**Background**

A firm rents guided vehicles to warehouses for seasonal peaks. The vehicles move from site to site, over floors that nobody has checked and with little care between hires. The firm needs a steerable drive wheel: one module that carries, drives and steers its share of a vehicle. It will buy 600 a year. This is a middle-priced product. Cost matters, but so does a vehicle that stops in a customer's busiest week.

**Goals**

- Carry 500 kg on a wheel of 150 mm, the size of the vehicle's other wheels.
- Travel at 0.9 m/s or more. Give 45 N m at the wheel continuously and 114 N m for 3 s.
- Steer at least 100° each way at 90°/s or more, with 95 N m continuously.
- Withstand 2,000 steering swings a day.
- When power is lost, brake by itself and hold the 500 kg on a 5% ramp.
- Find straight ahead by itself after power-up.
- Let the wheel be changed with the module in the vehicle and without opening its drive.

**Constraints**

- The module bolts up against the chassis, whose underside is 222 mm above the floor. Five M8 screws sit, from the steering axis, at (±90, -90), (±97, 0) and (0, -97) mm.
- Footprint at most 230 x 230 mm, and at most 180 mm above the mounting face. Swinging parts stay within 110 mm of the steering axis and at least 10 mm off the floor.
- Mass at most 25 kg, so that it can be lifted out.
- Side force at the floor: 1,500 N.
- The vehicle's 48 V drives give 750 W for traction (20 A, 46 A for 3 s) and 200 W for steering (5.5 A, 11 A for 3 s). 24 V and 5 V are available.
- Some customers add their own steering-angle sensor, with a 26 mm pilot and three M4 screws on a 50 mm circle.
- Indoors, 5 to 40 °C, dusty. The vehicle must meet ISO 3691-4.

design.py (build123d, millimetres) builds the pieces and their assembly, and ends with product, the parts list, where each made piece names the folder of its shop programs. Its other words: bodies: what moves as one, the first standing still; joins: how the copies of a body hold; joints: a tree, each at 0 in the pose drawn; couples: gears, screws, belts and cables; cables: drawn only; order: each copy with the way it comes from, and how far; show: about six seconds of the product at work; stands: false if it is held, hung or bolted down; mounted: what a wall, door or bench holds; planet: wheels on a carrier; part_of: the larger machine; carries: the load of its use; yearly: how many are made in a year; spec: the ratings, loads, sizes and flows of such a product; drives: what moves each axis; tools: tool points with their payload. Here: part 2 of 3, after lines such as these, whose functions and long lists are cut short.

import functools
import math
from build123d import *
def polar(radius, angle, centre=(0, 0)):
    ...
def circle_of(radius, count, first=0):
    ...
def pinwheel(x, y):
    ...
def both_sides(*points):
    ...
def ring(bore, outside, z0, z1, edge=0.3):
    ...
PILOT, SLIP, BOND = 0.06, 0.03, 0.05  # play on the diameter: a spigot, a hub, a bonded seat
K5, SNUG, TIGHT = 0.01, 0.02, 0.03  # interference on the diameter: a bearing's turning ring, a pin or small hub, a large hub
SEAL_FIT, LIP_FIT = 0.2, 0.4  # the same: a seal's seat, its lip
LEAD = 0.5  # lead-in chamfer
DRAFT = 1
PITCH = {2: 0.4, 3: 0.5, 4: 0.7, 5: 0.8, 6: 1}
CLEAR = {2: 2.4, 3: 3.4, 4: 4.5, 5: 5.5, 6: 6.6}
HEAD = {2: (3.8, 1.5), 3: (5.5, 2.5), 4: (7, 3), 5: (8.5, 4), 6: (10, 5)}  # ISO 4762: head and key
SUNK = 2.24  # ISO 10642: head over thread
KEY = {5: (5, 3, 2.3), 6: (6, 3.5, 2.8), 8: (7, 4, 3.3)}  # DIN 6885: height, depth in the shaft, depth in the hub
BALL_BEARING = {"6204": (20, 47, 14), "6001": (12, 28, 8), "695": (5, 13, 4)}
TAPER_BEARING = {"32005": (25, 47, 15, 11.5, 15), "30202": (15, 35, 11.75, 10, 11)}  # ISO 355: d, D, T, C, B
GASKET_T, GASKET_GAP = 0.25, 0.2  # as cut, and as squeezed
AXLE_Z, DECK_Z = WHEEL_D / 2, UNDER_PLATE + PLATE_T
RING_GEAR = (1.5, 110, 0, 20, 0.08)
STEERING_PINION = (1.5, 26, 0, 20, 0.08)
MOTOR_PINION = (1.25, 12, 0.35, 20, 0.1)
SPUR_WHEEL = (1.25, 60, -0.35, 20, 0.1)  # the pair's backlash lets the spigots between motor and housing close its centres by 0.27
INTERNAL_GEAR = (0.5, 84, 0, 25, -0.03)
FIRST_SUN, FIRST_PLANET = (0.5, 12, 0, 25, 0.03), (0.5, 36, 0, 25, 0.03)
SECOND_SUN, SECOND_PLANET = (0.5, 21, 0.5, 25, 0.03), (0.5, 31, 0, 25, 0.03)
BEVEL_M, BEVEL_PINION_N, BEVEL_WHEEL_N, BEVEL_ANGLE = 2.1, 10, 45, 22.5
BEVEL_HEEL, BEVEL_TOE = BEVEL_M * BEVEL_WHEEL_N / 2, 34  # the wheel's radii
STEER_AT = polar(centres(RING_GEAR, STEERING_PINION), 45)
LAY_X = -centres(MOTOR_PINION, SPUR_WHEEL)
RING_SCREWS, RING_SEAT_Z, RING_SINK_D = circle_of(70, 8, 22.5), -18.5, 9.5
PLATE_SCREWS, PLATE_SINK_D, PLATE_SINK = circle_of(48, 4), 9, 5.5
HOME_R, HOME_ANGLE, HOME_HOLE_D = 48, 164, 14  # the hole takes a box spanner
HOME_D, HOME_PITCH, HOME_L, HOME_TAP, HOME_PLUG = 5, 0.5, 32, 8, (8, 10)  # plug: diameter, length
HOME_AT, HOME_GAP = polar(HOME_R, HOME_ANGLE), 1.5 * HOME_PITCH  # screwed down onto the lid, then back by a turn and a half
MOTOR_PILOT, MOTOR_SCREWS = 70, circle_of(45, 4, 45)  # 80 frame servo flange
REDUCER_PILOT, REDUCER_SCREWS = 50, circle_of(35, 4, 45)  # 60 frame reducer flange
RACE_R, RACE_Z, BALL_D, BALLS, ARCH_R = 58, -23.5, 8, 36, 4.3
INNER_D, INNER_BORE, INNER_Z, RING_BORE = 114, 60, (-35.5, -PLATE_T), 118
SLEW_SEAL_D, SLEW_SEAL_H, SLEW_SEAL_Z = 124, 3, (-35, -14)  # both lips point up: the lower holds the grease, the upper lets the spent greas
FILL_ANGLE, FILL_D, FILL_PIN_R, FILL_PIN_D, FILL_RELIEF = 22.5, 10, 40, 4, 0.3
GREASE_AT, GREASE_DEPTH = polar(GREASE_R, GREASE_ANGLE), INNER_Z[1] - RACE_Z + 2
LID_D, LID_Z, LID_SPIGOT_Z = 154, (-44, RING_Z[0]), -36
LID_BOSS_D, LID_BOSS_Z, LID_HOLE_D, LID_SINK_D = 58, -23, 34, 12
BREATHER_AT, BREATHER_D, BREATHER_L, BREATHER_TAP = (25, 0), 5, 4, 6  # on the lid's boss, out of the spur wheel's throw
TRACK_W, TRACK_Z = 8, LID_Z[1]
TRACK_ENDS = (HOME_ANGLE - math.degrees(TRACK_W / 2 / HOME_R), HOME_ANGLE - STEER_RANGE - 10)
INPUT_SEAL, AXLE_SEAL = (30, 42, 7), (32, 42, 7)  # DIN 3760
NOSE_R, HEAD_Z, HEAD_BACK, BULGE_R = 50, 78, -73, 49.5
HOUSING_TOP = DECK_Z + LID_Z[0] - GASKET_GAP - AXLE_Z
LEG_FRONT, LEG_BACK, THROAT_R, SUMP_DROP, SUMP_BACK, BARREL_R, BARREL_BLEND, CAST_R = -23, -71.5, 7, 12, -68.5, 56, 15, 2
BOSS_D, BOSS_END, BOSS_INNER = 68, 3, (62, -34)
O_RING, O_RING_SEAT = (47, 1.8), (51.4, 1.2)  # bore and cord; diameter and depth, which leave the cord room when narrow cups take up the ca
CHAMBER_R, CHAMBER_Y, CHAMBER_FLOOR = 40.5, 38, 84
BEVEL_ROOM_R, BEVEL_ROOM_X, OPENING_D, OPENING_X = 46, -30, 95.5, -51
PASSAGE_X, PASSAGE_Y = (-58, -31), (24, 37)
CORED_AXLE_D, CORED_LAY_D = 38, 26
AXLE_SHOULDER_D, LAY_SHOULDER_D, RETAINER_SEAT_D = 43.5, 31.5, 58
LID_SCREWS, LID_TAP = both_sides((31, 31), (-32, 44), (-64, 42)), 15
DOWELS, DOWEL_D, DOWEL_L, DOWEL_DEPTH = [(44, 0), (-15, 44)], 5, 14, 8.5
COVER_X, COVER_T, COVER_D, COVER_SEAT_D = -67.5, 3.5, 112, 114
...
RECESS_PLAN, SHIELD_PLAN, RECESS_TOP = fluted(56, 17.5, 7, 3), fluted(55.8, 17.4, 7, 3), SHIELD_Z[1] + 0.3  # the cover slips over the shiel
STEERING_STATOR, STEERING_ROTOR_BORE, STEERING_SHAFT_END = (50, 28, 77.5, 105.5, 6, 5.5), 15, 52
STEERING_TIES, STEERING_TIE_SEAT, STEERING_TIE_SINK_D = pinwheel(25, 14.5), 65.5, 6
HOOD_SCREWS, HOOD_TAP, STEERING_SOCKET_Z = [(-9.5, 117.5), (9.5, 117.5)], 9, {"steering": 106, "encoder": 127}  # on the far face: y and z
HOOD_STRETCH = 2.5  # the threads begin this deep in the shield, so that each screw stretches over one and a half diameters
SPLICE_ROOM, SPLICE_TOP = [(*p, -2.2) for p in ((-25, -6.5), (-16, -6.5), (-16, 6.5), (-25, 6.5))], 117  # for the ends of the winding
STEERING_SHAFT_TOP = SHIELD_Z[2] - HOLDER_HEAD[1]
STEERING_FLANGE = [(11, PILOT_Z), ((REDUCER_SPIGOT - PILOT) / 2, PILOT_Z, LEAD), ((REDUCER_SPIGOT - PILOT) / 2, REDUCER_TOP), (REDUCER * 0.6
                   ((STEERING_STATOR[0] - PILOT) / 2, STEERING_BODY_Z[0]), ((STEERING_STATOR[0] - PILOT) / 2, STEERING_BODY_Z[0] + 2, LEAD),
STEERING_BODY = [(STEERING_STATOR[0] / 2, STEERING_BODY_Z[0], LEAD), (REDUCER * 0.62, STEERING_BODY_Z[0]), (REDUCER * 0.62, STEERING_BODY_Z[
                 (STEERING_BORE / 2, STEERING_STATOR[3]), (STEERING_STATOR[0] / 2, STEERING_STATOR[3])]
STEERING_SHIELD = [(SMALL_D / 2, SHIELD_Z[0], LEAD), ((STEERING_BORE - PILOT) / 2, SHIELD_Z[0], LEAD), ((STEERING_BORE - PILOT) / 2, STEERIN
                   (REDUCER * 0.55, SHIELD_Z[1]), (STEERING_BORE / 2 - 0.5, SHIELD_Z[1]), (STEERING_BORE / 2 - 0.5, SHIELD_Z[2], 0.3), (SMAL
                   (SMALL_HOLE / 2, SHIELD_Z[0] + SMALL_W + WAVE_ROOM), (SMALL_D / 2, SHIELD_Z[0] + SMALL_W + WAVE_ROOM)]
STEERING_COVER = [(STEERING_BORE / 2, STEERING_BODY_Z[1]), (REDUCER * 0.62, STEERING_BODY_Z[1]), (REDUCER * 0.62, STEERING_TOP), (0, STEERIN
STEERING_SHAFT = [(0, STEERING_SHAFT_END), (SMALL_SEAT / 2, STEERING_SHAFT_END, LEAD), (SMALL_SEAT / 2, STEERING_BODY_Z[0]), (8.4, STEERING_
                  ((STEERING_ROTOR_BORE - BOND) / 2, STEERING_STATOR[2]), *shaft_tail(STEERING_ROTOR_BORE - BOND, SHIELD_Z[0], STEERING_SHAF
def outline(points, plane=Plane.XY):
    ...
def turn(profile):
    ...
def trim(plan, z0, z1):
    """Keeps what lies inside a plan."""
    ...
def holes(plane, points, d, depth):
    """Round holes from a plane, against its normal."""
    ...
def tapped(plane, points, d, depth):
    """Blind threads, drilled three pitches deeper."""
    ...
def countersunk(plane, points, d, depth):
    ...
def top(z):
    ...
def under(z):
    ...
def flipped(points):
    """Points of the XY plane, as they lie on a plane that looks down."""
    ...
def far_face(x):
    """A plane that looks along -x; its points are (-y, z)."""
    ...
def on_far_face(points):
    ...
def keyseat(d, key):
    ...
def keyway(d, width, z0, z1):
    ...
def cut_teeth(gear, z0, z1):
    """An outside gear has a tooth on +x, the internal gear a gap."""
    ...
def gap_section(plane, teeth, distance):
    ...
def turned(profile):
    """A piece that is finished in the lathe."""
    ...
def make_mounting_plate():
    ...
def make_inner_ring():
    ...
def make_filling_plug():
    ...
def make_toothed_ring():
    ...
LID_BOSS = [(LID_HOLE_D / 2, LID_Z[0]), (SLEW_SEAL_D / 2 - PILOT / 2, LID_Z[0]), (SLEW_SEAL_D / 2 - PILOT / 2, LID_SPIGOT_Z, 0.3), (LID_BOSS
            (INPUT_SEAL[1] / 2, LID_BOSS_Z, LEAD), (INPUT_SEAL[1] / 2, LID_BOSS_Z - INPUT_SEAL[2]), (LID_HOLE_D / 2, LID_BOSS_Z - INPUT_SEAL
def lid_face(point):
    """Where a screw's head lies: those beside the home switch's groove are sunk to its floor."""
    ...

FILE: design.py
SUNK_LID_SCREWS = [p for p in LID_SCREWS if math.hypot(*p) < SLEW_SEAL_D / 2 and lid_face(p) == TRACK_Z]


def make_lid():
    with BuildPart() as piece:
        extrude(outline(LID_PLAN, top(LID_Z[0])), LID_Z[1] - LID_Z[0], dir=(0, 0, 1))
        holes(top(LID_Z[1]), [(0, 0)], LID_HOLE_D, LID_Z[1] - LID_Z[0])
        turn(LID_BOSS)
        holes(top(LID_Z[1]), RING_SCREWS, 5, LID_Z[1] - LID_Z[0])
        for point in LID_SCREWS:
            countersunk(top(lid_face(point)), [point], 5, lid_face(point) - LID_Z[0])
        holes(top(LID_SPIGOT_Z), DOWELS, DOWEL_D + 0.02, LID_SPIGOT_Z - LID_Z[0])
        holes(top(LID_SPIGOT_Z), SUNK_LID_SCREWS, LID_SINK_D, LID_SPIGOT_Z - TRACK_Z)
        with BuildSketch(top(TRACK_Z)):
            with BuildLine(mode=Mode.PRIVATE) as track:
                CenterArc((0, 0), HOME_R, TRACK_ENDS[1], TRACK_ENDS[0] - TRACK_ENDS[1])
            SlotArc(track.wire(), TRACK_W)
        extrude(amount=LID_SPIGOT_Z - TRACK_Z, dir=(0, 0, 1), mode=Mode.SUBTRACT)
        holes(top(LID_BOSS_Z), [BREATHER_AT], BREATHER_D, BREATHER_TAP)
        holes(top(LID_BOSS_Z), [BREATHER_AT], BREATHER_D - PITCH[BREATHER_D], LID_BOSS_Z - LID_Z[0])
    return piece.part


def make_lid_gasket():
    with BuildPart() as piece:
        extrude(outline(HEAD_PLAN), GASKET_T, dir=(0, 0, 1))
        extrude(outline(CHAMBER_PLAN), GASKET_T, dir=(0, 0, 1), mode=Mode.SUBTRACT)
        holes(top(GASKET_T), LID_SCREWS + DOWELS, CLEAR[5], GASKET_T)
    return piece.part


ALONG_AXLE = Plane((0, 0, 0), (0, 0, -1), (1, 0, 0))  # the axle's pieces, in the housing
ACROSS_AXLE = Plane((0, 0, 0), (0, 0, 1), (0, 1, 0))  # for sections: radius up, then x


def drafted(side):
    """A side view, extruded both ways from the parting plane y = 0 with draft."""
    face = outline(side, Plane.XZ).face()
    reach = BARREL_R + 2
    smaller = Face(face.outer_wire().offset_2d(-reach * math.tan(math.radians(DRAFT)), Kind.INTERSECTION))
    with BuildPart() as body:
        for way in (1, -1):
            loft([face, Pos(0, way * reach, 0) * smaller], ruled=True)
    return body.part


@functools.cache
def housing_casting(stock):
    """The housing's outside, with stock on its top and on the boss's end."""
    low, high, front, back = -SUMP_DROP - NOSE_R - 5, HOUSING_TOP + stock, NOSE_R + 5, LAY_X - BULGE_R - 5
    with BuildPart() as piece:
        add(drafted([(LEG_BACK, low), (LEG_FRONT, low), (LEG_FRONT, HEAD_Z - 0.5, -THROAT_R), (front, HEAD_Z - 0.5), (front, high), (back, high), (back, HEAD_Z - 0.5), (LEG_BACK, HEAD_Z - 0.5, -CAST_R)]))
        with BuildSketch(Plane.YZ) as end_view:
            Circle(BARREL_R)
            with Locations((0, -SUMP_DROP)):
                Circle(NOSE_R)
                Rectangle(2 * NOSE_R, 2 * high, align=(Align.CENTER, Align.MIN))
            fillet([v for v in end_view.vertices() if abs(abs(v.X) - NOSE_R) < 0.01 and 0 < v.Y < BARREL_R], BARREL_BLEND)
        extrude(end_view.sketch, -back, both=True, mode=Mode.INTERSECT)
        with BuildSketch(top(BARREL_R)) as beside_head:
            Rectangle(-3 * back, -3 * back)
            add(outline(HEAD_PLAN), mode=Mode.SUBTRACT)
        extrude(beside_head.sketch, high, mode=Mode.SUBTRACT)
        throat = [e for e in piece.edges() if e.center().X > LEG_FRONT - 1.5 and 0 < e.center().Z < HEAD_Z + 1 and e.bounding_box().max.Z > BARREL_R and e.bounding_box().max.Z < HEAD_Z + 1
                  and (abs(abs(e.center().Y) - NOSE_R) < 0.01 or abs(math.hypot(e.center().X, e.center().Y) - NOSE_R) < 0.01)]
        fillet(throat, CAST_R)
        revolve(outline([(0, LEG_FRONT - 2), (BOSS_D / 2 + 7, LEG_FRONT - 2), (BOSS_D / 2 + 7, LEG_FRONT - 1), (BOSS_D / 2 + 1, LEG_FRONT, -4), (BOSS_D / 2, BOSS_END + stock), (0, BOSS_END + stock + 0.1 * BOSS_D / 2)], ACROSS_AXLE), Axis.X)
    return piece.part


@functools.cache
def housing_core(prints):
    """The rooms for the gears, the cored bores and the oil passages, running out by the length of the core prints."""
    with BuildPart() as core:
        extrude(outline(CHAMBER_PLAN, top(CHAMBER_FLOOR)), HOUSING_TOP - CHAMBER_FLOOR + prints, dir=(0, 0, 1))
        fillet(core.edges().group_by(Axis.Z)[0], 3)
        revolve(outline([(0, LEG_BACK - prints), (BEVEL_ROOM_R, LEG_BACK - prints), (BEVEL_ROOM_R, BEVEL_ROOM_X, -4), (BOSS_INNER[0] / 2 + 2, BEVEL_ROOM_X, -3), (BOSS_INNER[0] / 2 - 2, BOSS_INNER[1], -3),
                         (CORED_AXLE_D / 2, BOSS_INNER[1]), (CORED_AXLE_D / 2, BOSS_END + prints), (0, BOSS_END + prints)], ACROSS_AXLE), Axis.X)
        with BuildSketch(top(BEVEL_ROOM_R / 2 + 2)):
            with Locations(*both_sides((sum(PASSAGE_X) / 2, sum(PASSAGE_Y) / 2))):
                RectangleRounded(PASSAGE_X[1] - PASSAGE_X[0], PASSAGE_Y[1] - PASSAGE_Y[0], 5)
        extrude(amount=CHAMBER_FLOOR + 5 - BEVEL_ROOM_R / 2 - 2)
        with Locations((LAY_X, 0, BEVEL_TOE + 4)):
            Cylinder(CORED_LAY_D / 2, CHAMBER_FLOOR - BEVEL_TOE, align=(Align.CENTER, Align.CENTER, Align.MIN))
    return core.part


def make_housing():
    def toward_wheel(x):
        return ALONG_AXLE.offset(x)

    def toward_cover(x):
        return Plane((x, 0, 0), (0, 0, -1), (-1, 0, 0))

    with BuildPart() as piece:
        add(housing_casting(3))
        add(housing_core(10), mode=Mode.SUBTRACT)
        split(bisect_by=top(HOUSING_TOP), keep=Keep.BOTTOM)
        for d, floor in ((RETAINER_SEAT_D, RETAINER_SEAT), (LAY_CUP_D, LAY_FLOOR), (LAY_SHOULDER_D, BEVEL_TOE + 6)):
            holes(top(HOUSING_TOP), [(LAY_X, 0)], d, HOUSING_TOP - floor)
        tapped(top(RETAINER_SEAT), [(LAY_X + x, y) for x, y in RETAINER_SCREWS], 4, SUNK_TAP + 1)
        tapped(top(HOUSING_TOP), LID_SCREWS, 5, LID_TAP)
        holes(top(HOUSING_TOP), DOWELS, DOWEL_D - SNUG, DOWEL_DEPTH + 1)
        holes(toward_wheel(BOSS_END + 10), [(0, 0)], BOSS_D + 4, 10)
        holes(toward_wheel(BOSS_END), [(0, 0)], AXLE_CUP_D, BOSS_END - AXLE_FLOOR)
        holes(toward_wheel(BOSS_END), [(0, 0)], AXLE_SHOULDER_D, BOSS_END - BOSS_INNER[1])
        holes(toward_wheel(BOSS_END), [(0, 0)], *O_RING_SEAT)
        tapped(toward_wheel(BOSS_END), CARRIER_SCREWS, 4, SUNK_TAP)
        holes(toward_cover(LEG_BACK - 1), [(0, 0)], COVER_SEAT_D, COVER_X - LEG_BACK + 1)
        holes(toward_cover(LEG_BACK - 1), [(SUMP_DROP, 0)], 2 * NOSE_R + 4, SUMP_BACK - LEG_BACK + 1)
        holes(toward_cover(COVER_X), [(0, 0)], OPENING_D, OPENING_X - COVER_X)
        tapped(toward_cover(COVER_X), flipped(COVER_SCREWS), 4, COVER_TAP)
        holes(toward_cover(FILL_SEAT[1] - 3), flipped([FILL_AT]), FILL_SEAT[0], 3)
        holes(toward_cover(FILL_SEAT[1]), flipped([FILL_AT]), PLUG_D, BULGE_R - CHAMBER_R)
        for plane, d in ((Pos(LAY_X, 0, 0) * top(RETAINER_SEAT), LAY_CUP_D), (toward_wheel(BOSS_END - O_RING_SEAT[1]), AXLE_CUP_D), (toward_cover(COVER_X), OPENING_D)):
            with Locations(plane):
                Cone(d / 2, d / 2 + 0.3, 0.3, align=(Align.CENTER, Align.CENTER, Align.MAX), mode=Mode.SUBTRACT)
    return piece.part


def make_side_cover():
    with BuildPart() as piece:
        turn(SIDE_COVER)
        holes(top(COVER_Z), COVER_SCREWS, CLEAR[4], COVER_T)
        holes(top(COVER_Z), [DRAIN_AT], PLUG_D, COVER_T + COVER_PAD[1])
    return piece.part


def make_cover_gasket():
    with BuildPart() as piece:
        with BuildSketch():
            Circle(COVER_D / 2)
            Circle(OPENING_D / 2 + 0.1, mode=Mode.SUBTRACT)
        extrude(amount=GASKET_T)
        holes(top(GASKET_T), COVER_SCREWS, CLEAR[4], GASKET_T)
    return piece.part


# ---- Traction gears, axle and wheel
def make_motor_pinion():
    with BuildPart() as piece:
        turn(MOTOR_PINION_BLANK)
        cut_teeth(MOTOR_PINION, *MOTOR_PINION_Z)
        keyway(SHAFT_D, SHAFT_KEY[0], SHAFT_END + SOCKET_RELIEF[1], SOCKET_Z[1])
    return piece.part


def make_spur_wheel():
    with BuildPart() as piece:
        turn(SPUR_BLANK)
        revolve(outline(SPUR_RECESS, Plane.XZ), Axis.Z, mode=Mode.SUBTRACT)
        holes(top(SPUR_SEAT), RETAINER_SCREWS, SPUR_ACCESS_D, SPUR_SEAT - SPUR_RECESS_TOP)
        cut_teeth(SPUR_WHEEL, *SPUR_Z)
        keyway(SPUR_BORE, SPUR_KEY[0], SPUR_HUB, SPUR_SEAT)
    return piece.part


def make_bevel_shaft():
    with BuildPart() as gap:
        loft([gap_section(top(z), BEVEL_PINION_N, z) for z in (BEVEL_TOE - 1, PINION_BACK + 1)], ruled=True)
    with BuildPart() as piece:
        turn(BEVEL_SHAFT)
        with PolarLocations(0, BEVEL_PINION_N, 180):
            add(gap.part, mode=Mode.SUBTRACT)
        keyseat(SPUR_BORE, SPUR_KEY)
    return piece.part


def make_bevel_wheel():
    with BuildPart() as gap:
        loft([gap_section(Plane((r, 0, LAY_X), (0, 0, 1), (-1, 0, 0)), BEVEL_WHEEL_N, r) for r in (BEVEL_TOE - 1, BEVEL_HEEL + 1)], ruled=True)
    with BuildPart() as piece:
        turn(BEVEL_BLANK)
        revolve(outline(ring(2 * BEVEL_GROOVE, 2 * BEVEL_TOE, BEVEL_WEB, TOE_TIP, 0), Plane.XZ), Axis.Z, mode=Mode.SUBTRACT)
        with PolarLocations(0, BEVEL_WHEEL_N, 180 + 180 / BEVEL_WHEEL_N):
            add(gap.part, mode=Mode.SUBTRACT)
        keyway(BEVEL_BORE, AXLE_KEY[0], BEVEL_SEAT, SHIM_Z)
    return piece.part


def make_retainer():
    with BuildPart() as piece:
        turn(RETAINER)
        countersunk(top(RETAINER[2][1]), RETAINER_SCREWS, 4, RETAINER[2][1] - LAY_TOP)
    return piece.part


def make_seal_carrier():
    with BuildPart() as piece:
        turn(SEAL_CARRIER)
        countersunk(top(CARRIER_Z), CARRIER_SCREWS, 4, CARRIER_Z - CARRIER_FACE)
    return piece.part


def make_upright_cup_spacer():
    return turned(LAY_CUP_SPACER)


def make_upright_cone_spacer():
    return turned(LAY_CONE_SPACER)


def make_axle_cup_spacer():
    return turned(AXLE_CUP_SPACER)


def make_axle_cone_spacer():
    return turned(AXLE_CONE_SPACER)


def make_axle():
    with BuildPart() as piece:
        turn(AXLE)
        holes(top(AXLE_FLANGE_Z[1]), WHEEL_SCREWS, 5, AXLE_FLANGE_Z[1] - AXLE_FLANGE_Z[0])
        holes(top(AXLE_FLANGE_Z[1]), [WHEEL_DOWEL_AT], WHEEL_DOWEL[0] - SNUG, WHEEL_DOWEL_DEPTH)
        keyseat(BEVEL_BORE, AXLE_KEY)
    return piece.part


def make_hub():
    with BuildPart() as piece:
        turn(HUB)
        holes(top(HUB_FACE), WHEEL_SCREWS, CLEAR[5], HUB_FACE - AXLE_FLANGE_Z[1])
        holes(top(HUB_FACE), WHEEL_SCREWS, WHEEL_SINK_D, WHEEL_SINK)
        holes(under(AXLE_FLANGE_Z[1]), flipped(WHEEL_DOWEL_HOLES), WHEEL_DOWEL[0] + 0.1, WHEEL_DOWEL_IN_HUB + 0.5)
    return piece.part


def make_tread():
    return turned(TREAD)


# ---- Traction motor
def make_traction_flange():
    with BuildPart() as piece:
        turn(TRACTION_FLANGE)
        trim(MOTOR_FLANGE_PLAN, -FLANGE_T, 3 * FLANGE_T)
        holes(top(FLANGE_T), MOTOR_SCREWS, CLEAR[6], FLANGE_T)
        holes(top(FLANGE_T), MOTOR_TIES, CLEAR[4], FLANGE_T)
        with BuildSketch():
            with PolarLocations(0, 4):
                with Locations((MOTOR_TIES[0][0] + WINDOW_W / 2, MOTOR_TIES[0][1])):
                    SlotCenterToCenter(WINDOW_W, WINDOW_W)
        extrude(amount=WINDOW_H, mode=Mode.SUBTRACT)
    return piece.part


def make_traction_body():
    with BuildPart() as piece:
        turn(TRACTION_BODY)
        trim(MOTOR_SECTION, 0, MOTOR_TOP)
        holes(top(BODY_TOP), MOTOR_TIES, CLEAR[4], BODY_TOP - FLANGE_T)
        holes(far_face(-FRAME / 2), on_far_face(BOX_SCREWS), 3, 9)
        holes(far_face(-FRAME / 2), on_far_face(POWER_SCREWS), 2, 9)
        with BuildSketch(far_face(-FRAME / 2)):
            with Locations(*on_far_face([LEAD_WINDOW[:2]])):
                RectangleRounded(*LEAD_WINDOW[2:], ROOM_R)
        extrude(amount=-9, mode=Mode.SUBTRACT)
    return piece.part


def make_traction_shield():
    with BuildPart() as piece:
        turn(TRACTION_SHIELD)
        trim(MOTOR_SECTION, 0, CAP_TOP)
        fillet([e for e in piece.edges().filter_by_position(Axis.Z, MOTOR_TOP, MOTOR_TOP) if e.center().length > math.hypot(CAP_BORE / 2 + 1, MOTOR_TOP)], 1)
        tapped(under(BODY_TOP), flipped(MOTOR_TIES), 4, TIE_TAP)
        tapped(under(BRAKE_Z[4]), flipped(BRAKE_SCREWS), 4, BRAKE_TAP)
        tapped(top(MOTOR_TOP), CAP_SCREWS, 3, CAP_TAP)
        tapped(top(SHIELD_PAD), BOARD_SCREWS, 3, BOARD_TAP)
    return piece.part

def make_traction_shaft():
    with BuildPart() as piece:
        turn(TRACTION_SHAFT)
        holes(top(SHAFT_TOP), [(0, 0)], HOLDER_STEM[0], HOLDER_HOLE)
        keyseat(SHAFT_D, SHAFT_KEY)
        keyseat(BRAKE_HUB[0], BRAKE_KEY)
    return piece.part


def make_magnet_holder():
    return turned(MAGNET_HOLDER)


def make_encoder_cap():
    with BuildPart() as piece:
        turn([(0, MOTOR_TOP), (CAP_D / 2, MOTOR_TOP), (CAP_D / 2, CAP_TOP, -CAP_EDGE), (0, CAP_TOP)])
        extrude(outline([(0, -CAP_PAD[1]), (0, CAP_PAD[1]), *CAP_PLAN[2:]], top(MOTOR_TOP)), CAP_PAD_TOP - MOTOR_TOP, dir=(0, 0, 1))
        fillet(piece.edges().filter_by(Axis.Z).filter_by_position(Axis.X, CAP_PAD_X - 0.01, CAP_PAD_X + 0.01), CAP_CORNER)
        extrude(outline(CAP_FLANGE_PLAN, top(MOTOR_TOP)), CAP_FLANGE_T, dir=(0, 0, 1))
        foot = MOTOR_TOP + CAP_FLANGE_T
        blend = outline([(CAP_BORE / 2, MOTOR_TOP), (CAP_D / 2 + CAP_BLEND, MOTOR_TOP), (CAP_D / 2 + CAP_BLEND, foot), (CAP_D / 2, foot, -CAP_BLEND), (CAP_D / 2, foot + CAP_BLEND), (CAP_BORE / 2, foot + CAP_BLEND)], Plane.XZ)
        revolve(blend, Axis.Z)
        holes(under(MOTOR_TOP), [(0, 0)], CAP_BORE, CAP_TOP - CAP_ROOF - MOTOR_TOP)
        holes(top(MOTOR_TOP + CAP_FLANGE_T), CAP_SCREWS, CLEAR[3], CAP_FLANGE_T)
        holes(far_face(CAP_PAD[0]), [(0, CAP_SOCKET_Z)], SOCKETS["encoder"][0], 8)
    return piece.part


def make_terminal_box():
    inner, outer = far_face(-FRAME / 2), far_face(-FRAME / 2 - BOX_T)
    with BuildPart() as piece:
        with BuildSketch(outer):
            with Locations((-BOX_Y, sum(BOX_Z) / 2)):
                RectangleRounded(BOX_W, BOX_Z[1] - BOX_Z[0], BOX_R)
        extrude(amount=-BOX_T)
        fillet(piece.edges().group_by(Axis.X)[0], BOX_EDGE)
        for y, z, wide, high, deep in BOX_ROOMS:
            with BuildSketch(inner):
                with Locations((-y, z)):
                    RectangleRounded(wide, high, ROOM_R)
            extrude(amount=deep, mode=Mode.SUBTRACT)
        holes(outer, on_far_face(BOX_SCREWS), CLEAR[3], BOX_T)
        holes(outer, on_far_face(BOX_SCREWS), 6, BOX_SINK)
        holes(outer, on_far_face(POWER_SCREWS), CLEAR[2], BOX_T)
        holes(outer, on_far_face([BRAKE_AT]), SOCKETS["brake"][0], BOX_WALL)
        holes(outer, on_far_face([AUX_AT]), SOCKETS["aux"][0], BOX_WALL)
    return piece.part


BOARD_Y = math.sqrt(BOARD_R**2 - BOARD_FLAT**2)
BOARD_PLAN = [(BOARD_FLAT, -BOARD_Y), (BOARD_FLAT, BOARD_Y, BOARD_R, 0)]


def make_encoder_board():
    with BuildPart() as piece:
        extrude(outline(BOARD_PLAN), BOARD_T, dir=(0, 0, 1))
        holes(top(BOARD_T), BOARD_SCREWS, 3.2, BOARD_T)
    return piece.part


# ---- Steering reducer and motor
def make_reducer_flange():
    with BuildPart() as piece:
        turn(REDUCER_FLANGE)
        with BuildSketch():
            Rectangle(2 * REDUCER, 2 * REDUCER)
            Rectangle(REDUCER, REDUCER, mode=Mode.SUBTRACT)
        extrude(amount=REDUCER_FLANGE_T, mode=Mode.SUBTRACT)
        holes(top(REDUCER_FLANGE_T), REDUCER_SCREWS, CLEAR[4], REDUCER_FLANGE_T)
        holes(top(REDUCER_SEAM), REDUCER_TIES, CLEAR[4], REDUCER_SEAM)
        holes(top(TIE_SEAT), REDUCER_TIES, TIE_SINK_D, 2 * REDUCER_SEAM)
        holes(top(REDUCER_SEAM), REDUCER_DOWELS, REDUCER_DOWEL[0] - SNUG, REDUCER_DOWEL_DEPTH)
    return piece.part


def make_internal_gear():
    with BuildPart() as piece:
        turn(INTERNAL_BLANK)
        cut_teeth(INTERNAL_GEAR, *INTERNAL_Z)
        holes(top(REDUCER_TOP), REDUCER_TIES, CLEAR[4], REDUCER_TOP - REDUCER_SEAM)
        with BuildSketch(top(REDUCER_SEAM)):
            with Locations(*REDUCER_DOWELS):
                SlotCenterToCenter(DOWEL_SLOT[1], DOWEL_SLOT[0])
        extrude(amount=REDUCER_DOWEL_DEPTH, mode=Mode.SUBTRACT)
    return piece.part


def make_bearing_ring():
    return turned(BEARING_RING)


def make_thrust_ring():
    return turned(THRUST_RING)


def make_output_carrier():
    with BuildPart() as piece:
        turn(OUTPUT_CARRIER)
        holes(top(OUT_PLATE[2]), SECOND_PINS, SECOND_CAGE[0] - SNUG, OUT_PLATE[2] - OUT_CONES[1])
        tapped(under(OUTPUT_CARRIER[0][1]), [(0, 0)], 5, END_TAP)
        keyseat(PINION_BORE, PINION_KEY)
    return piece.part


def make_first_carrier():
    with BuildPart() as piece:
        turn(FIRST_CARRIER)
        with BuildSketch(top(FIRST_PLATE[1])):
            RegularPolygon(SUN_FLATS / 2, 6, major_radius=False)
        extrude(amount=FIRST_PLATE[2] - FIRST_PLATE[1], mode=Mode.SUBTRACT)
        holes(top(FIRST_PLATE[2]), FIRST_PINS, FIRST_CAGE[0] - SNUG, FIRST_PLATE[2] - FIRST_PLATE[1])
    return piece.part


def make_second_sun():
    with BuildPart() as piece:
        turn(SECOND_SUN_BLANK)
        cut_teeth(SECOND_SUN, SECOND_Z[0], FIRST_PLATE[1])
        with BuildSketch(top(FIRST_PLATE[1])):
            Circle(SUN_FLATS)
            RegularPolygon((SUN_FLATS + SNUG) / 2, 6, major_radius=False, mode=Mode.SUBTRACT)
        extrude(amount=FIRST_PLATE[2] - FIRST_PLATE[1], mode=Mode.SUBTRACT)
    return piece.part


def make_first_sun():
    with BuildPart() as piece:
        turn(FIRST_SUN_BLANK)
        cut_teeth(FIRST_SUN, FIRST_Z[0], INTERNAL_Z[1])
        with Locations((SUN_FLAT[0], 0, SUN_FLAT[1])):
            Box(SUN_SHANK[0], SUN_SHANK[0], SUN_FLAT[2], align=(Align.MIN, Align.CENTER, Align.CENTER), mode=Mode.SUBTRACT)
    return piece.part


def planet(gear, cage, z):
    with BuildPart() as piece:
        turn(planet_blank(gear, cage, z))
        cut_teeth(gear, *z)
    return piece.part


def make_first_planet():
    return planet(FIRST_PLANET, FIRST_CAGE, FIRST_Z)


def make_second_planet():
    return planet(SECOND_PLANET, SECOND_CAGE, SECOND_Z)


def make_steering_pinion():
    with BuildPart() as piece:
        turn(STEERING_PINION_BLANK)
        cut_teeth(STEERING_PINION, *PINION_Z)
        keyway(PINION_BORE, PINION_KEY[0], PINION_Z[0], OUT_CONES[0])
    return piece.part


def make_end_washer():
    return turned(END_WASHER)


def make_steering_flange():
    with BuildPart() as piece:
        turn(STEERING_FLANGE)
        trim(STEERING_SECTION, 0, STEERING_TOP)
        holes(under(REDUCER_TOP), REDUCER_TIES, 4, SMALL_W + 2)
        holes(top(STEERING_BODY_Z[0]), STEERING_TIES, CLEAR[3], SMALL_W)
        holes(top(STEERING_TIE_SEAT), STEERING_TIES, STEERING_TIE_SINK_D, STEERING_TIE_SEAT - REDUCER_TOP)
    return piece.part


def make_steering_body():
    with BuildPart() as piece:
        turn(STEERING_BODY)
        trim(STEERING_SECTION, 0, STEERING_TOP)
        holes(top(STEERING_BODY_Z[1]), STEERING_TIES, CLEAR[3], STEERING_BODY_Z[1] - STEERING_BODY_Z[0])
        holes(far_face(-REDUCER / 2), [(0, STEERING_SOCKET_Z["steering"])], SOCKETS["steering"][0], 9)
    return piece.part


def make_steering_shield():
    with BuildPart() as piece:
        turn(STEERING_SHIELD)
        trim(SHIELD_PLAN, 0, STEERING_TOP)
        extrude(outline(SPLICE_ROOM, top(SHIELD_Z[0])), SPLICE_TOP - SHIELD_Z[0], dir=(0, 0, 1), mode=Mode.SUBTRACT)
        holes(top(SHIELD_Z[2]), BOARD_SCREWS + STEERING_TIES, 3, SHIELD_Z[2] - SHIELD_Z[0])
        tapped(far_face(-SHIELD_PLAN[0][0]), on_far_face(HOOD_SCREWS), 3, HOOD_TAP)
        holes(far_face(-SHIELD_PLAN[0][0]), on_far_face(HOOD_SCREWS), CLEAR[3], HOOD_STRETCH)
    return piece.part


def make_steering_cover():
    with BuildPart() as piece:
        turn(STEERING_COVER)
        trim(STEERING_SECTION, 0, CAP_TOP)
        extrude(outline(RECESS_PLAN, top(STEERING_BODY_Z[1])), RECESS_TOP - STEERING_BODY_Z[1], dir=(0, 0, 1), mode=Mode.SUBTRACT)
        holes(far_face(-REDUCER / 2), on_far_face(HOOD_SCREWS), CLEAR[3], 4)
        holes(far_face(-REDUCER / 2), [(0, STEERING_SOCKET_Z["encoder"])], SOCKETS["encoder"][0], 9)
    return piece.part


def make_steering_shaft():
    with BuildPart() as piece:
        turn(STEERING_SHAFT)
        holes(under(STEERING_SHAFT_END), [(0, 0)], SUN_SHANK[0], SUN_SHANK[1] - STEERING_SHAFT_END + 1)
        holes(Plane.YZ.offset(SMALL_SEAT / 2), [(0, SUN_FLAT[1])], 3, SMALL_SEAT / 2)
        holes(top(STEERING_SHAFT_TOP), [(0, 0)], HOLDER_STEM[0], HOLDER_HOLE)
    return piece.part


# ---- Bought parts
def screw(d, length, kind="cap"):
    head, key = HEAD[d]
    rim = {"cap": [(d / 2, 0), (head / 2, 0), (head / 2, d, d / 10), (0, d)],
           "sunk": [(d / 2, (1 - SUNK) * d / 2), (SUNK * d / 2, 0), (0, 0)],
           "button": [(d / 2, 0), (0.95 * d, 0), (0.95 * d, 0.08 * d), (0.4 * d, 0.55 * d, 0.72 * d, 0.37 * d), (0, 0.55 * d)]}[kind]
    with BuildPart() as piece:
        turn([(0, -length), (d / 2, -length, d / 10), *rim])
        with BuildSketch(top(rim[-1][1])):
            RegularPolygon(key / 2 - 0.25 * (kind != "cap"), 6, major_radius=False)
        extrude(amount=-0.45 * d, mode=Mode.SUBTRACT)
    return piece.part


def set_screw(d, length):
    with BuildPart() as piece:
        turn([(0, -length), (d / 2, -length, 0.35), (d / 2, 0), (0, 0)])
        with BuildSketch():
            RegularPolygon(d / 4, 6, major_radius=False)
        extrude(amount=-d / 2, mode=Mode.SUBTRACT)
    return piece.part


def nut(d, flats, height):
    with BuildPart() as piece:
        turn([(d / 2, 0), (flats * 0.58, 0, flats * 0.06), (flats * 0.58, height, flats * 0.06), (d / 2, height)])
        trim(circle_of(flats / math.sqrt(3), 6, 30), 0, height)
    return piece.part


def locknut():
    with BuildPart() as piece:
        turn([(AXLE_THREAD / 2, 0), (16, 0, 1.5), (16, 6), (AXLE_THREAD / 2, 6)])
        with PolarLocations(16, 4):
            Box(4, 4, 12, mode=Mode.SUBTRACT)
    return piece.part


def oil_plug():
    with BuildPart() as piece:
        turn([(0, -PLUG_L), (PLUG_D / 2, -PLUG_L, LEAD), (PLUG_D / 2, 0), (PLUG_HEAD[0] / 2, 0), (PLUG_HEAD[0] / 2, PLUG_HEAD[1], LEAD), (0, PLUG_HEAD[1])])
        with BuildSketch(top(PLUG_HEAD[1])):
            RegularPolygon(2.5, 6, major_radius=False)
        extrude(amount=-5, mode=Mode.SUBTRACT)
    return piece.part


def grease_nipple():
    with BuildPart() as piece:
        turn([(1, -5.5), (3, -5.5, LEAD), (3, 0), (4, 0), (4, 3, LEAD), (2.7, 3), (1, 1.5)])
        trim(circle_of(7 / math.sqrt(3), 6), -6, 10)
    return piece.part


def breather():
    """A sintered filter in a hexagon body."""
    with BuildPart() as piece:
        turn([(1.2, -BREATHER_L), (BREATHER_D / 2, -BREATHER_L, LEAD), (BREATHER_D / 2, 0), (4.6, 0), (4.6, 3.5, LEAD), (3, 3.5), (3, 4.5, LEAD), (0, 4.5), (0, 2.5), (1.2, 2.5)])
        trim(circle_of(8 / math.sqrt(3), 6, 30), -BREATHER_L, 5)
    return piece.part


def o_ring(bore, cord):
    with BuildPart() as piece:
        Torus((bore + cord) / 2, cord / 2)
    return piece.part


def home_switch():
    """With its own three-pin M8 plug; z = 0 is the sensing face."""
    r, end = HOME_PLUG[0] / 2 - 0.05, HOME_L + HOME_PLUG[1]
    with BuildPart() as piece:
        turn([(0, 0), (HOME_D / 2, 0, 0.3), (HOME_D / 2, HOME_L), (r, HOME_L, LEAD), (r, end, LEAD), (r - 1, end), (r - 1, end - 6), (0, end - 6)])
        with Locations(*((x, y, end - 6) for x, y in circle_of(1.7, 4)[:3])):
            Cylinder(0.5, 5, align=(Align.CENTER, Align.CENTER, Align.MIN))
    return piece.part


def circlip():
    with BuildPart() as piece:
        turn(ring(CLIP_GROOVE[0], 18.6, CLIP_GROOVE[1] + 0.05, CLIP_GROOVE[2] - 0.05, 0))
        with Locations((-CLIP_GROOVE[0] / 2, 0, CLIP_GROOVE[1])):
            Box(6, 2, 6, mode=Mode.SUBTRACT)
    return piece.part


def pin(d, length, edge=LEAD):
    return turned([(0, 0), (d / 2, 0, edge), (d / 2, length, edge), (0, length)])


def parallel_key(d, key):
    """In its seat in a shaft of diameter d."""
    width, length, middle = key
    with BuildPart() as piece:
        with BuildSketch(Plane.YZ.offset(d / 2 - KEY[width][1])):
            with Locations((0, middle)):
                SlotOverall(length - 0.1, width, rotation=90)
        extrude(amount=KEY[width][0])
    return piece.part


def ball_bearing(name):
    """Inner ring with the row of balls, and outer ring."""
    bore, outside, width = BALL_BEARING[name]
    parting = bore + 0.32 * (outside - bore)
    track = [(parting / 2, 0), (parting / 2, 0.3 * width), (parting / 2, 0.7 * width, parting / 2 + 0.1 * width, width / 2), (parting / 2, width)]
    inner = [(bore / 2, 0, 0.3), *track, (bore / 2, width, 0.3)]
    outer = [(outside / 2, 0, 0.3), *((p[0] + 0.03, p[1], *((p[2] + 0.03, p[3]) if len(p) > 2 else ())) for p in track), (outside / 2, width, 0.3)]
    return turned(inner), turned(outer)


def taper_bearing(name):
    """Cone with its rollers, and cup; z = 0 is the cup's back face."""
    bore, outside, total, cup_w, cone_w = TAPER_BEARING[name]
    small, large, rib = outside / 2 - 0.22 * (outside - bore), outside / 2 - 0.075 * (outside - bore), bore / 2 + 0.19 * (outside - bore)

    def rollers(z):
        return small + (large - small) * z / cup_w - 0.02, z

    cone = [(bore / 2, total - cone_w, LEAD), (rib - 1, total - cone_w), (rib - 1, 1.5), rollers(1.5), rollers(cup_w - 2), (large - 1.3, cup_w + 0.8), (rib, cup_w + 0.8), (rib, total), (bore / 2, total, 0.6)]
    return turned(cone), turned([(small, 0), (outside / 2, 0, LEAD), (outside / 2, cup_w, 0.3), (large, cup_w)])


def lip_seal(bore, outside, width):
    """Open toward -z."""
    a, b, wall = (bore - LIP_FIT) / 2, (outside + SEAL_FIT) / 2, min(1.5, width / 3, (outside - bore) / 8)
    return turned([(b - wall, 0), (b, 0, 0.3), (b, width), (a + 1, width), (a, width * 0.3), (a + 0.6, width * 0.15), (a + wall + 0.3, width * 0.3), (a + wall + 0.6, width - wall), (b - wall, width - wall)])


def ball():
    with BuildPart() as piece:
        Sphere(BALL_D / 2)
    return piece.part


def ball_spacer():
    with BuildPart() as piece:
        Cylinder(3.85, 4.5)
        with Locations(*((0, 0, side * RACE_R * math.sin(math.pi / BALLS)) for side in (1, -1))):
            Sphere(BALL_D / 2 + 0.05, mode=Mode.SUBTRACT)
    return piece.part


def closing_spacer():
    """Without cups, so that the last ball passes between two of them."""
    return turned([(0, -0.9), (1, -0.9), (3.85, -0.6), (3.85, 0.6), (1, 0.9), (0, 0.9)])


def stator(outside, bore, z0, z1, below, above):
    """Laminated core with twelve half-closed slots, and its winding."""
    a, b = bore / 2 + 1.5, outside / 2 - 0.06 * outside
    with BuildSketch(top(z0)) as slots:
        with PolarLocations(0, 12):
            Polygon(polar(a, -6), polar(b, -9), polar(b, 9), polar(a, 6), align=None)
    with BuildPart() as core:
        turn([(bore / 2, z0), ((outside - BOND) / 2, z0), ((outside - BOND) / 2, z1, LEAD), (bore / 2, z1)])
        extrude(slots.sketch, z1 - z0, mode=Mode.SUBTRACT)
        with Locations((0, 0, (z0 + z1) / 2)):
            with PolarLocations(bore / 2, 12):
                Box(2 * a - bore, SLOT_MOUTH, z1 - z0, mode=Mode.SUBTRACT)
    with BuildPart() as winding:
        extrude(slots.sketch, z1 - z0)
        for face, end in ((z0, z0 - below), (z1, z1 + above)):
            turn([(a - 0.5, face), (outside / 2 - 2, face), (outside / 2 - 2, end, -2), (a - 0.5, end, -2)])
    return core.part, winding.part


def magnet_rotor(bore, stator_bore, z0, z1):
    """Ten poles, with half a millimetre of air gap."""
    with BuildPart() as piece:
        turn([(bore / 2, z0, LEAD), (stator_bore / 2 - 0.5, z0), (stator_bore / 2 - 0.5, z1), (bore / 2, z1)])
        with Locations((0, 0, (z0 + z1) / 2)):
            with PolarLocations(stator_bore / 2 - 0.5, 10):
                Box(stator_bore / 8, stator_bore / 25, z1 - z0, mode=Mode.SUBTRACT)
    return piece.part


def brake():
    """Magnet with its coil, armature, springs and counterplate on three posts; and the friction disc."""
    plate_z, disc_z, armature_z, magnet_z, top_z = BRAKE_Z
    inner, outer = (d / 2 for d in BRAKE_COIL)
    with BuildPart() as magnet:
        turn([(12, magnet_z), (inner, magnet_z), (inner, top_z - 4), (outer, top_z - 4), (outer, magnet_z), (BRAKE_D / 2, magnet_z), (BRAKE_D / 2, top_z, LEAD), (12, top_z)])
        holes(under(magnet_z), BRAKE_SPRINGS, 5.4, 11)
        holes(top(top_z), BRAKE_SCREWS, CLEAR[4], top_z - magnet_z)
    with BuildPart() as plate:
        turn(ring(36, BRAKE_D, plate_z, disc_z))
        with Locations(*((x, y, disc_z) for x, y in BRAKE_SCREWS)):
            Cylinder(3.4, magnet_z - disc_z, align=(Align.CENTER, Align.CENTER, Align.MIN))
        holes(top(magnet_z), BRAKE_SCREWS, CLEAR[4], magnet_z - plate_z)
    with BuildPart() as armature:
        turn(ring(ARMATURE_BORE[1], BRAKE_D, armature_z, magnet_z - 0.2))
        with Locations((0, 0, armature_z)):
            Cone(*(d / 2 for d in ARMATURE_BORE), CLIP_GROOVE[1] - armature_z, align=(Align.CENTER, Align.CENTER, Align.MIN), mode=Mode.SUBTRACT)
        holes(top(magnet_z), BRAKE_SCREWS, 7, magnet_z - armature_z)
    with BuildPart() as disc:
        turn(ring(BRAKE_HUB[0], 45, disc_z + 0.02, armature_z - 0.02))
        with Locations((0, 0, disc_z)):
            Box(BRAKE_HUB[1] + 0.1, BRAKE_HUB[1] + 0.1, 2 * (armature_z - disc_z), mode=Mode.SUBTRACT)
        chamfer(disc.edges().filter_by(GeomType.LINE).group_by(Axis.Z)[0], LEAD)
    return magnet.part, turned(ring(*BRAKE_COIL, magnet_z + 0.5, top_z - 4)), armature.part, plate.part, disc.part, turned(ring(3.4, 5, 0, 11.2, 0.1))


def make_brake_hub():
    with BuildPart() as piece:
        turn(BRAKE_HUB_BLANK)
        trim(pinwheel(BRAKE_HUB[1] / 2, BRAKE_HUB[1] / 2), 0, MOTOR_TOP)
        keyway(BRAKE_HUB[0], BRAKE_KEY[0], BRAKE_Z[0], BRAKE_Z[3])
    return piece.part


def socket(name):
    """A keyed panel socket, whose leads leave by its hollow neck; z = 0 is the panel's face."""
    d, length, flats, height, poles = SOCKETS[name]
    mouth = flats / 2 - 1.5
    with BuildPart() as piece:
        turn([(0, 0), (d / 2 - 1.3, 0), (d / 2 - 1.3, -length), (d / 2, -length, 0.3), (d / 2, 0), (flats * 0.58, 0), (flats * 0.58, height - 2, 1), (flats / 2 - 0.3, height - 2), (flats / 2 - 0.3, height, LEAD), (mouth, height), (mouth, 2), (0, 2)])
        trim(circle_of(flats / math.sqrt(3), 6), -length, height)
        with Locations((mouth, 0, height / 2)):
            Box(1.2, 1.2, height - 2)
        with Locations((0, 0, height / 2)):
            with PolarLocations(mouth * 0.55, poles, 180 / poles):
                Cylinder(min(1, 3.6 / poles), height - 3)
    return piece.part


def power_socket():
    """Three dovetailed poles in a row along y, open toward +z; the leads enter at z = 0."""
    poles = [(0, y - BOX_Y) for y in POLE_YS]
    with BuildPart() as piece:
        Box(POLE, 3 * POLE, POLE_L, align=(Align.CENTER, Align.CENTER, Align.MIN))
        with Locations(*((POLE / 2, y, POLE_L) for _, y in poles)):
            Box(POLE / 2, POLE, POLE_HOOD, align=(Align.MAX, Align.CENTER, Align.MAX), mode=Mode.SUBTRACT)
        with Locations(*((0, y, POLE_L) for _, y in poles)):
            Box(POLE - 2, POLE - 2, POLE_HOOD + 3, align=(Align.CENTER, Align.CENTER, Align.MAX), mode=Mode.SUBTRACT)
        holes(under(0), poles, 4.6, POLE_PIN - 2)
        holes(far_face(-POLE / 2), [(y - BOX_Y, POLE_PIN) for y, _ in POWER_SCREWS], CLEAR[2], POLE)
    return piece.part


def header():
    """Side-entry header with its plug in, open toward -x."""
    width = (HEADER_PINS + 1) * HEADER_PITCH
    with BuildPart() as piece:
        with Locations((HEADER_X + 1.4, 0, 0)):
            Box(7.6, width, 4.8, align=(Align.MAX, Align.CENTER, Align.MIN))
        with Locations((HEADER_X - 6, 0, 0.5)):
            Box(2, width - 1, 4, align=(Align.MAX, Align.CENTER, Align.MIN))
    return piece.part


def meshing(gear, angle, line, other, internal=False):
    """How far a gear is turned to mesh with one that stands at an angle; line points from that one to it."""
    if internal:
        return line - gear[1] * (line - angle) / other[1]
    return line + 180 - (180 - gear[1] * (line - angle)) / other[1]


def phase(turned_by, gear):
    return turned_by % (360 / gear[1])


OUT_ANGLE = phase(meshing(RING_GEAR, 0, 45, STEERING_PINION), STEERING_PINION)
SECOND_ANGLES = [meshing(INTERNAL_GEAR, 0, OUT_ANGLE + 120 * k, SECOND_PLANET, True) for k in range(3)]
MID_ANGLE = phase(meshing(SECOND_PLANET, SECOND_ANGLES[0], OUT_ANGLE + 180, SECOND_SUN), SECOND_SUN)
FIRST_ANGLES = [meshing(INTERNAL_GEAR, 0, MID_ANGLE + 120 * k, FIRST_PLANET, True) for k in range(3)]
SUN_ANGLE = phase(meshing(FIRST_PLANET, FIRST_ANGLES[0], MID_ANGLE + 180, FIRST_SUN), FIRST_SUN)
ROTOR_ANGLE = phase(meshing(SPUR_WHEEL, 0, 0, MOTOR_PINION), MOTOR_PINION)
SECOND_AT = [polar(SECOND_PINS[0][0], OUT_ANGLE + 120 * k, STEER_AT) for k in range(3)]
FIRST_AT = [polar(FIRST_PINS[0][0], MID_ANGLE + 120 * k, STEER_AT) for k in range(3)]
BALL_ANGLES = [FILL_ANGLE + 360 * k / BALLS for k in range(BALLS)]

if __name__ == "__main__":
    deck, steer, lay = Pos(0, 0, DECK_Z), Pos(*STEER_AT, DECK_Z), Pos(LAY_X, 0, AXLE_Z)
    axle, flip, far = Location((0, 0, AXLE_Z), (0, 90, 0)), Rot(180, 0, 0), Rot(0, -90, 0)
    rotor, out, mid, sun = deck * Rot(0, 0, ROTOR_ANGLE), steer * Rot(0, 0, OUT_ANGLE), steer * Rot(0, 0, MID_ANGLE), steer * Rot(0, 0, SUN_ANGLE)
    boards = [deck * Pos(0, 0, SHIELD_PAD), steer * Pos(0, 0, SHIELD_Z[2])]
    small_seats = [deck * Pos(0, 0, REAR_BEARING_Z), steer * Pos(0, 0, SHIELD_Z[0]), steer * Pos(0, 0, REDUCER_TOP)]
    lay_seats, axle_seats, out_seats = ([at * Pos(0, 0, cups[0]) * flip, at * Pos(0, 0, cups[1])] for at, cups in ((lay, LAY_CUPS), (axle, AXLE_CUPS), (steer, (OUT_MID, OUT_MID))))
    squeezed, steering_far = Pos(0, 0, (GASKET_GAP - GASKET_T) / 2), steer * Pos(-REDUCER / 2, 0, 0)
    plug_seats = [axle * Pos(*DRAIN_AT, SIDE_COVER[0][1]) * flip, axle * Pos(*FILL_AT, FILL_SEAT[1]) * flip]

    between_balls = [deck * Rot(0, 0, a + 180 / BALLS) * Location((RACE_R * math.cos(math.pi / BALLS), 0, RACE_Z), (90, 0, 0)) for a in BALL_ANGLES]
    front_inner, front_outer = ball_bearing("6204")
    small_inner, small_outer = ball_bearing("6001")
    guide_inner, guide_outer = ball_bearing("695")
    lay_cone, lay_cup = taper_bearing("30202")
    axle_cone, axle_cup = taper_bearing("32005")
    traction_core, traction_winding = stator(*STATOR)
    steering_core, steering_winding = stator(*STEERING_STATOR)
    brake_magnet, brake_coil, brake_armature, brake_plate, brake_disc, brake_spring = brake()
    screw, pin, turned_once = functools.cache(screw), functools.cache(pin), functools.cache(lambda *sizes: turned(ring(*sizes)))
    one_ball, one_spacer, slewing_seal, plug, board, plug_header = ball(), ball_spacer(), lip_seal(INNER_D, SLEW_SEAL_D, SLEW_SEAL_H), oil_plug(), make_encoder_board(), header()
    first_planet, second_planet, holder, encoder_socket = make_first_planet(), make_second_planet(), make_magnet_holder(), socket("encoder")
    assembly = Compound(children=[
        deck * make_mounting_plate(),  # Mounting plate-1
        deck * make_inner_ring(),  # Inner ring-1
        deck * Rot(0, 0, FILL_ANGLE) * Location((0, 0, RACE_Z), (0, 90, 0)) * make_filling_plug(),  # Filling plug-1
        deck * Pos(*polar(FILL_PIN_R, FILL_ANGLE), INNER_Z[1] - 24) * pin(FILL_PIN_D, 24),  # Plug pin-1
        *[deck * Pos(*polar(RACE_R, a), RACE_Z) * one_ball for a in BALL_ANGLES],  # Ball
        *[at * one_spacer for at in between_balls[1:-1]],  # Ball spacer
        *[at * closing_spacer() for at in (between_balls[0], between_balls[-1])],  # Closing spacer
        deck * make_toothed_ring(),  # Toothed ring-1
        deck * Pos(0, 0, SLEW_SEAL_Z[0] + SLEW_SEAL_H) * flip * slewing_seal,  # Slewing seal-1
        deck * Pos(0, 0, SLEW_SEAL_Z[1] + SLEW_SEAL_H) * flip * slewing_seal,  # Slewing seal-2
        *[deck * Pos(x, y, RING_SEAT_Z) * screw(5, 25) for x, y in RING_SCREWS],  # Ring screw
        *[deck * Pos(x, y, -PLATE_SINK) * screw(5, 20) for x, y in PLATE_SCREWS],  # Plate screw
        deck * Pos(*GREASE_AT, INNER_Z[1]) * grease_nipple(),  # Grease nipple-1
        deck * Pos(*HOME_AT, LID_SPIGOT_Z + HOME_GAP) * home_switch(),  # Home switch-1
        deck * Pos(*HOME_AT, INNER_Z[1]) * nut(HOME_D, 8, 2.5),  # Switch nut-1
        Pos(0, 0, AXLE_Z) * make_housing(),  # Housing-1
        Pos(0, 0, AXLE_Z + HOUSING_TOP) * squeezed * make_lid_gasket(),  # Lid gasket-1
        deck * make_lid(),  # Lid-1
        deck * Pos(0, 0, LID_BOSS_Z - INPUT_SEAL[2]) * lip_seal(*INPUT_SEAL),  # Input seal-1
        deck * Pos(*BREATHER_AT, LID_BOSS_Z) * breather(),  # Breather-1
        *[Pos(x, y, AXLE_Z + HOUSING_TOP - DOWEL_DEPTH) * pin(DOWEL_D, DOWEL_L) for x, y in DOWELS],  # Lid dowel
        *[deck * Pos(*p, lid_face(p)) * screw(5, 20, "sunk") for p in LID_SCREWS],  # Lid screw
        lay * make_bevel_shaft(),  # Bevel shaft-1
        lay * turned_once(LAY_D + 0.1, 21, PINION_BACK, LAY_COLLAR, 0),  # Depth shim-1
        *[at * lay_cone for at in lay_seats],  # Upright bearing cone
        *[at * lay_cup for at in lay_seats],  # Upright bearing cup
        lay * make_upright_cone_spacer(),  # Upright cone spacer-1
        lay * make_upright_cup_spacer(),  # Upright cup spacer-1
        lay * make_retainer(),  # Retainer-1
        *[lay * Pos(x, y, RETAINER[2][1]) * screw(4, 16, "sunk") for x, y in RETAINER_SCREWS],  # Retainer screw
        lay * parallel_key(SPUR_BORE, SPUR_KEY),  # Spur key-1
        lay * make_spur_wheel(),  # Spur wheel-1
        lay * Pos(0, 0, SPUR_SEAT) * nut(LAY_THREAD, 18, 6),  # Spur nut-1
        axle * make_axle(),  # Axle-1
        *[at * axle_cone for at in axle_seats],  # Axle bearing cone
        *[at * axle_cup for at in axle_seats],  # Axle bearing cup
        axle * make_axle_cone_spacer(),  # Axle cone spacer-1
        axle * make_axle_cup_spacer(),  # Axle cup spacer-1
        axle * Pos(0, 0, (BOSS_END - O_RING_SEAT[1] + CARRIER_FACE) / 2) * o_ring(*O_RING),  # Carrier O-ring-1
        axle * make_seal_carrier(),  # Seal carrier-1
        axle * Pos(0, 0, CARRIER_Z - AXLE_SEAL[2]) * lip_seal(*AXLE_SEAL),  # Axle seal-1
        *[axle * Pos(x, y, CARRIER_Z) * screw(4, 16, "sunk") for x, y in CARRIER_SCREWS],  # Carrier screw
        axle * turned_once(AXLE_D + 0.1, 35, SHIM_Z, SHIM_Z + 1, 0.1),  # Backlash shim-1
        axle * parallel_key(BEVEL_BORE, AXLE_KEY),  # Axle key-1
        axle * make_bevel_wheel(),  # Bevel wheel-1
        axle * Pos(0, 0, BEVEL_SEAT - 6) * locknut(),  # Axle locknut-1
        axle * Pos(0, 0, COVER_Z) * squeezed * make_cover_gasket(),  # Cover gasket-1
        axle * make_side_cover(),  # Side cover-1
        *[axle * Pos(x, y, COVER_Z - COVER_T) * flip * screw(4, 12) for x, y in COVER_SCREWS],  # Cover screw
        *[at * turned_once(PLUG_D + 0.2, PLUG_HEAD[0], 0, 1, 0.1) for at in plug_seats],  # Plug washer
        *[at * Pos(0, 0, 1) * plug for at in plug_seats],  # Oil plug
        axle * Pos(*WHEEL_DOWEL_AT, AXLE_FLANGE_Z[1] + WHEEL_DOWEL_IN_HUB - WHEEL_DOWEL[1]) * pin(*WHEEL_DOWEL),  # Wheel dowel-1
        axle * make_hub(),  # Hub-1
        axle * make_tread(),  # Tread-1
        *[axle * Pos(x, y, HUB_FACE - WHEEL_SINK) * screw(5, 12) for x, y in WHEEL_SCREWS],  # Wheel screw
        deck * make_traction_flange(),  # Traction flange-1
        deck * make_traction_body(),  # Traction body-1
        deck * make_traction_shield(),  # Traction shield-1
        deck * traction_core,  # Traction stator-1
        deck * traction_winding,  # Traction winding-1
        rotor * make_traction_shaft(),  # Traction shaft-1
        rotor * magnet_rotor(ROTOR_BORE, *STATOR[1:4]),  # Traction rotor-1
        deck * Pos(0, 0, FRONT_BEARING_Z) * front_inner,  # Front bearing inner-1
        deck * Pos(0, 0, FRONT_BEARING_Z) * front_outer,  # Front bearing outer-1
        *[at * small_inner for at in small_seats],  # Rotor bearing inner
        *[at * small_outer for at in small_seats],  # Rotor bearing outer
        *[at * Pos(0, 0, SMALL_W) * turned_once(22, SMALL_D - 0.4, 0, WAVE_ROOM, 0.1) for at in small_seats[:2]],  # Wave washer
        deck * brake_magnet,  # Brake magnet-1
        deck * brake_coil,  # Brake coil-1
        deck * brake_armature,  # Brake armature-1
        deck * brake_plate,  # Brake counterplate-1
        *[deck * Pos(x, y, BRAKE_Z[3] - 0.2) * brake_spring for x, y in BRAKE_SPRINGS],  # Brake spring
        rotor * brake_disc,  # Brake disc-1
        rotor * make_brake_hub(),  # Brake hub-1
        rotor * parallel_key(BRAKE_HUB[0], BRAKE_KEY),  # Brake key-1
        rotor * circlip(),  # Brake circlip-1
        *[deck * Pos(x, y, BRAKE_Z[0]) * flip * screw(4, 35) for x, y in BRAKE_SCREWS],  # Brake screw
        *[deck * Pos(x, y, WINDOW_H) * flip * screw(4, 110) for x, y in MOTOR_TIES],  # Traction tie screw
        *[at * holder for at in boards],  # Magnet holder
        *[at * Pos(0, 0, -MAGNET_SINK) * pin(*MAGNET, 0.2) for at in boards],  # Encoder magnet
        *[at * Pos(x, y, 0) * turned_once(3.2, 6, 0, BOARD_LIFT, 0.2) for at in boards for x, y in BOARD_SCREWS],  # Board spacer
        *[at * Pos(0, 0, BOARD_LIFT + BOARD_T) * flip * board for at in boards],  # Encoder board
        *[at * Pos(0, 0, BOARD_LIFT + BOARD_T) * plug_header for at in boards],  # Encoder header
        *[at * Pos(x, y, BOARD_LIFT + BOARD_T) * screw(3, 12) for at in boards for x, y in BOARD_SCREWS],  # Board screw
        deck * make_encoder_cap(),  # Encoder cap-1
        deck * Pos(CAP_PAD[0], 0, CAP_SOCKET_Z) * far * encoder_socket,  # Encoder socket-1
        *[deck * Pos(x, y, MOTOR_TOP + CAP_FLANGE_T) * screw(3, 10) for x, y in CAP_SCREWS],  # Cap screw
        deck * make_terminal_box(),  # Terminal box-1
        deck * Pos(-FRAME / 2 - POLE / 2 - 0.1, BOX_Y, POWER_Z) * power_socket(),  # Power socket-1
        *[deck * Pos(-FRAME / 2 - BOX_T, y, z) * far * screw(2, 14) for y, z in POWER_SCREWS],  # Power socket screw
        deck * Pos(-FRAME / 2 - BOX_T, *BRAKE_AT) * far * socket("brake"),  # Brake socket-1
        deck * Pos(-FRAME / 2 - BOX_T, *AUX_AT) * far * socket("aux"),  # Auxiliary socket-1
        *[deck * Pos(-FRAME / 2 - BOX_T + BOX_SINK, y, z) * far * screw(3, 12) for y, z in BOX_SCREWS],  # Box screw
        rotor * parallel_key(SHAFT_D, SHAFT_KEY),  # Motor key-1
        rotor * make_motor_pinion(),  # Motor pinion-1
        *[deck * Pos(x, y, FLANGE_T) * screw(6, 25) for x, y in MOTOR_SCREWS],  # Motor screw
        steer * make_reducer_flange(),  # Reducer flange-1
        *[at * lay_cone for at in out_seats],  # Output bearing cone
        *[at * lay_cup for at in out_seats],  # Output bearing cup
        steer * turned_once(OUT_D + 0.1, 21, OUT_CONES[0] + OUT_B, OUT_CONES[1] - OUT_B, 0.1),  # Output shim-1
        steer * Pos(0, 0, OUT_NOSE_Z + OUT_SEAL[2]) * flip * lip_seal(*OUT_SEAL),  # Output seal-1
        *[steer * Pos(x, y, REDUCER_SEAM - REDUCER_DOWEL[1] / 2) * pin(*REDUCER_DOWEL, 0.3) for x, y in REDUCER_DOWELS],  # Reducer dowel
        steer * make_bearing_ring(),  # Bearing ring-1
        steer * make_internal_gear(),  # Internal gear-1
        steer * make_thrust_ring(),  # Thrust ring-1
        out * make_output_carrier(),  # Output carrier-1
        *[Pos(x, y, DECK_Z + OUT_PLATE[1]) * pin(SECOND_CAGE[0], SECOND_Z[1] - OUT_PLATE[1]) for x, y in SECOND_AT],  # Second pin
        *[Pos(x, y, DECK_Z + SECOND_Z[0] + 0.5) * turned_once(SECOND_CAGE[0] + NEEDLE_PLAY, SECOND_CAGE[1] + NEEDLE_PLAY, 0, SECOND_CAGE[2], 0.2) for x, y in SECOND_AT],  # Second needle cage
        *[Location((x, y, DECK_Z), (0, 0, a)) * second_planet for (x, y), a in zip(SECOND_AT, SECOND_ANGLES)],  # Second planet
        steer * Pos(0, 0, OUT_PLATE[2] - GUIDE_W) * guide_inner,  # Guide bearing inner-1
        steer * Pos(0, 0, OUT_PLATE[2] - GUIDE_W) * guide_outer,  # Guide bearing outer-1
        mid * make_second_sun(),  # Second sun-1
        mid * make_first_carrier(),  # First carrier-1
        *[Pos(x, y, DECK_Z + FIRST_PLATE[1]) * pin(FIRST_CAGE[0], FIRST_Z[1] - FIRST_PLATE[1]) for x, y in FIRST_AT],  # First pin
        *[Pos(x, y, DECK_Z + FIRST_Z[0]) * turned_once(FIRST_CAGE[0] + NEEDLE_PLAY, FIRST_CAGE[1] + NEEDLE_PLAY, 0, FIRST_CAGE[2], 0.2) for x, y in FIRST_AT],  # First needle cage
        *[Location((x, y, DECK_Z), (0, 0, a)) * first_planet for (x, y), a in zip(FIRST_AT, FIRST_ANGLES)],  # First planet
        sun * make_first_sun(),  # First sun-1
        sun * Pos(SUN_FLAT[0] + 4, 0, SUN_FLAT[1]) * Rot(0, 90, 0) * set_screw(3, 4),  # Sun set screw-1
        out * parallel_key(PINION_BORE, PINION_KEY),  # Pinion key-1
        out * make_steering_pinion(),  # Steering pinion-1
        out * make_end_washer(),  # End washer-1
        out * Pos(0, 0, PINION_Z[0] - WASHER_T) * flip * screw(5, 16, "sunk"),  # End screw-1
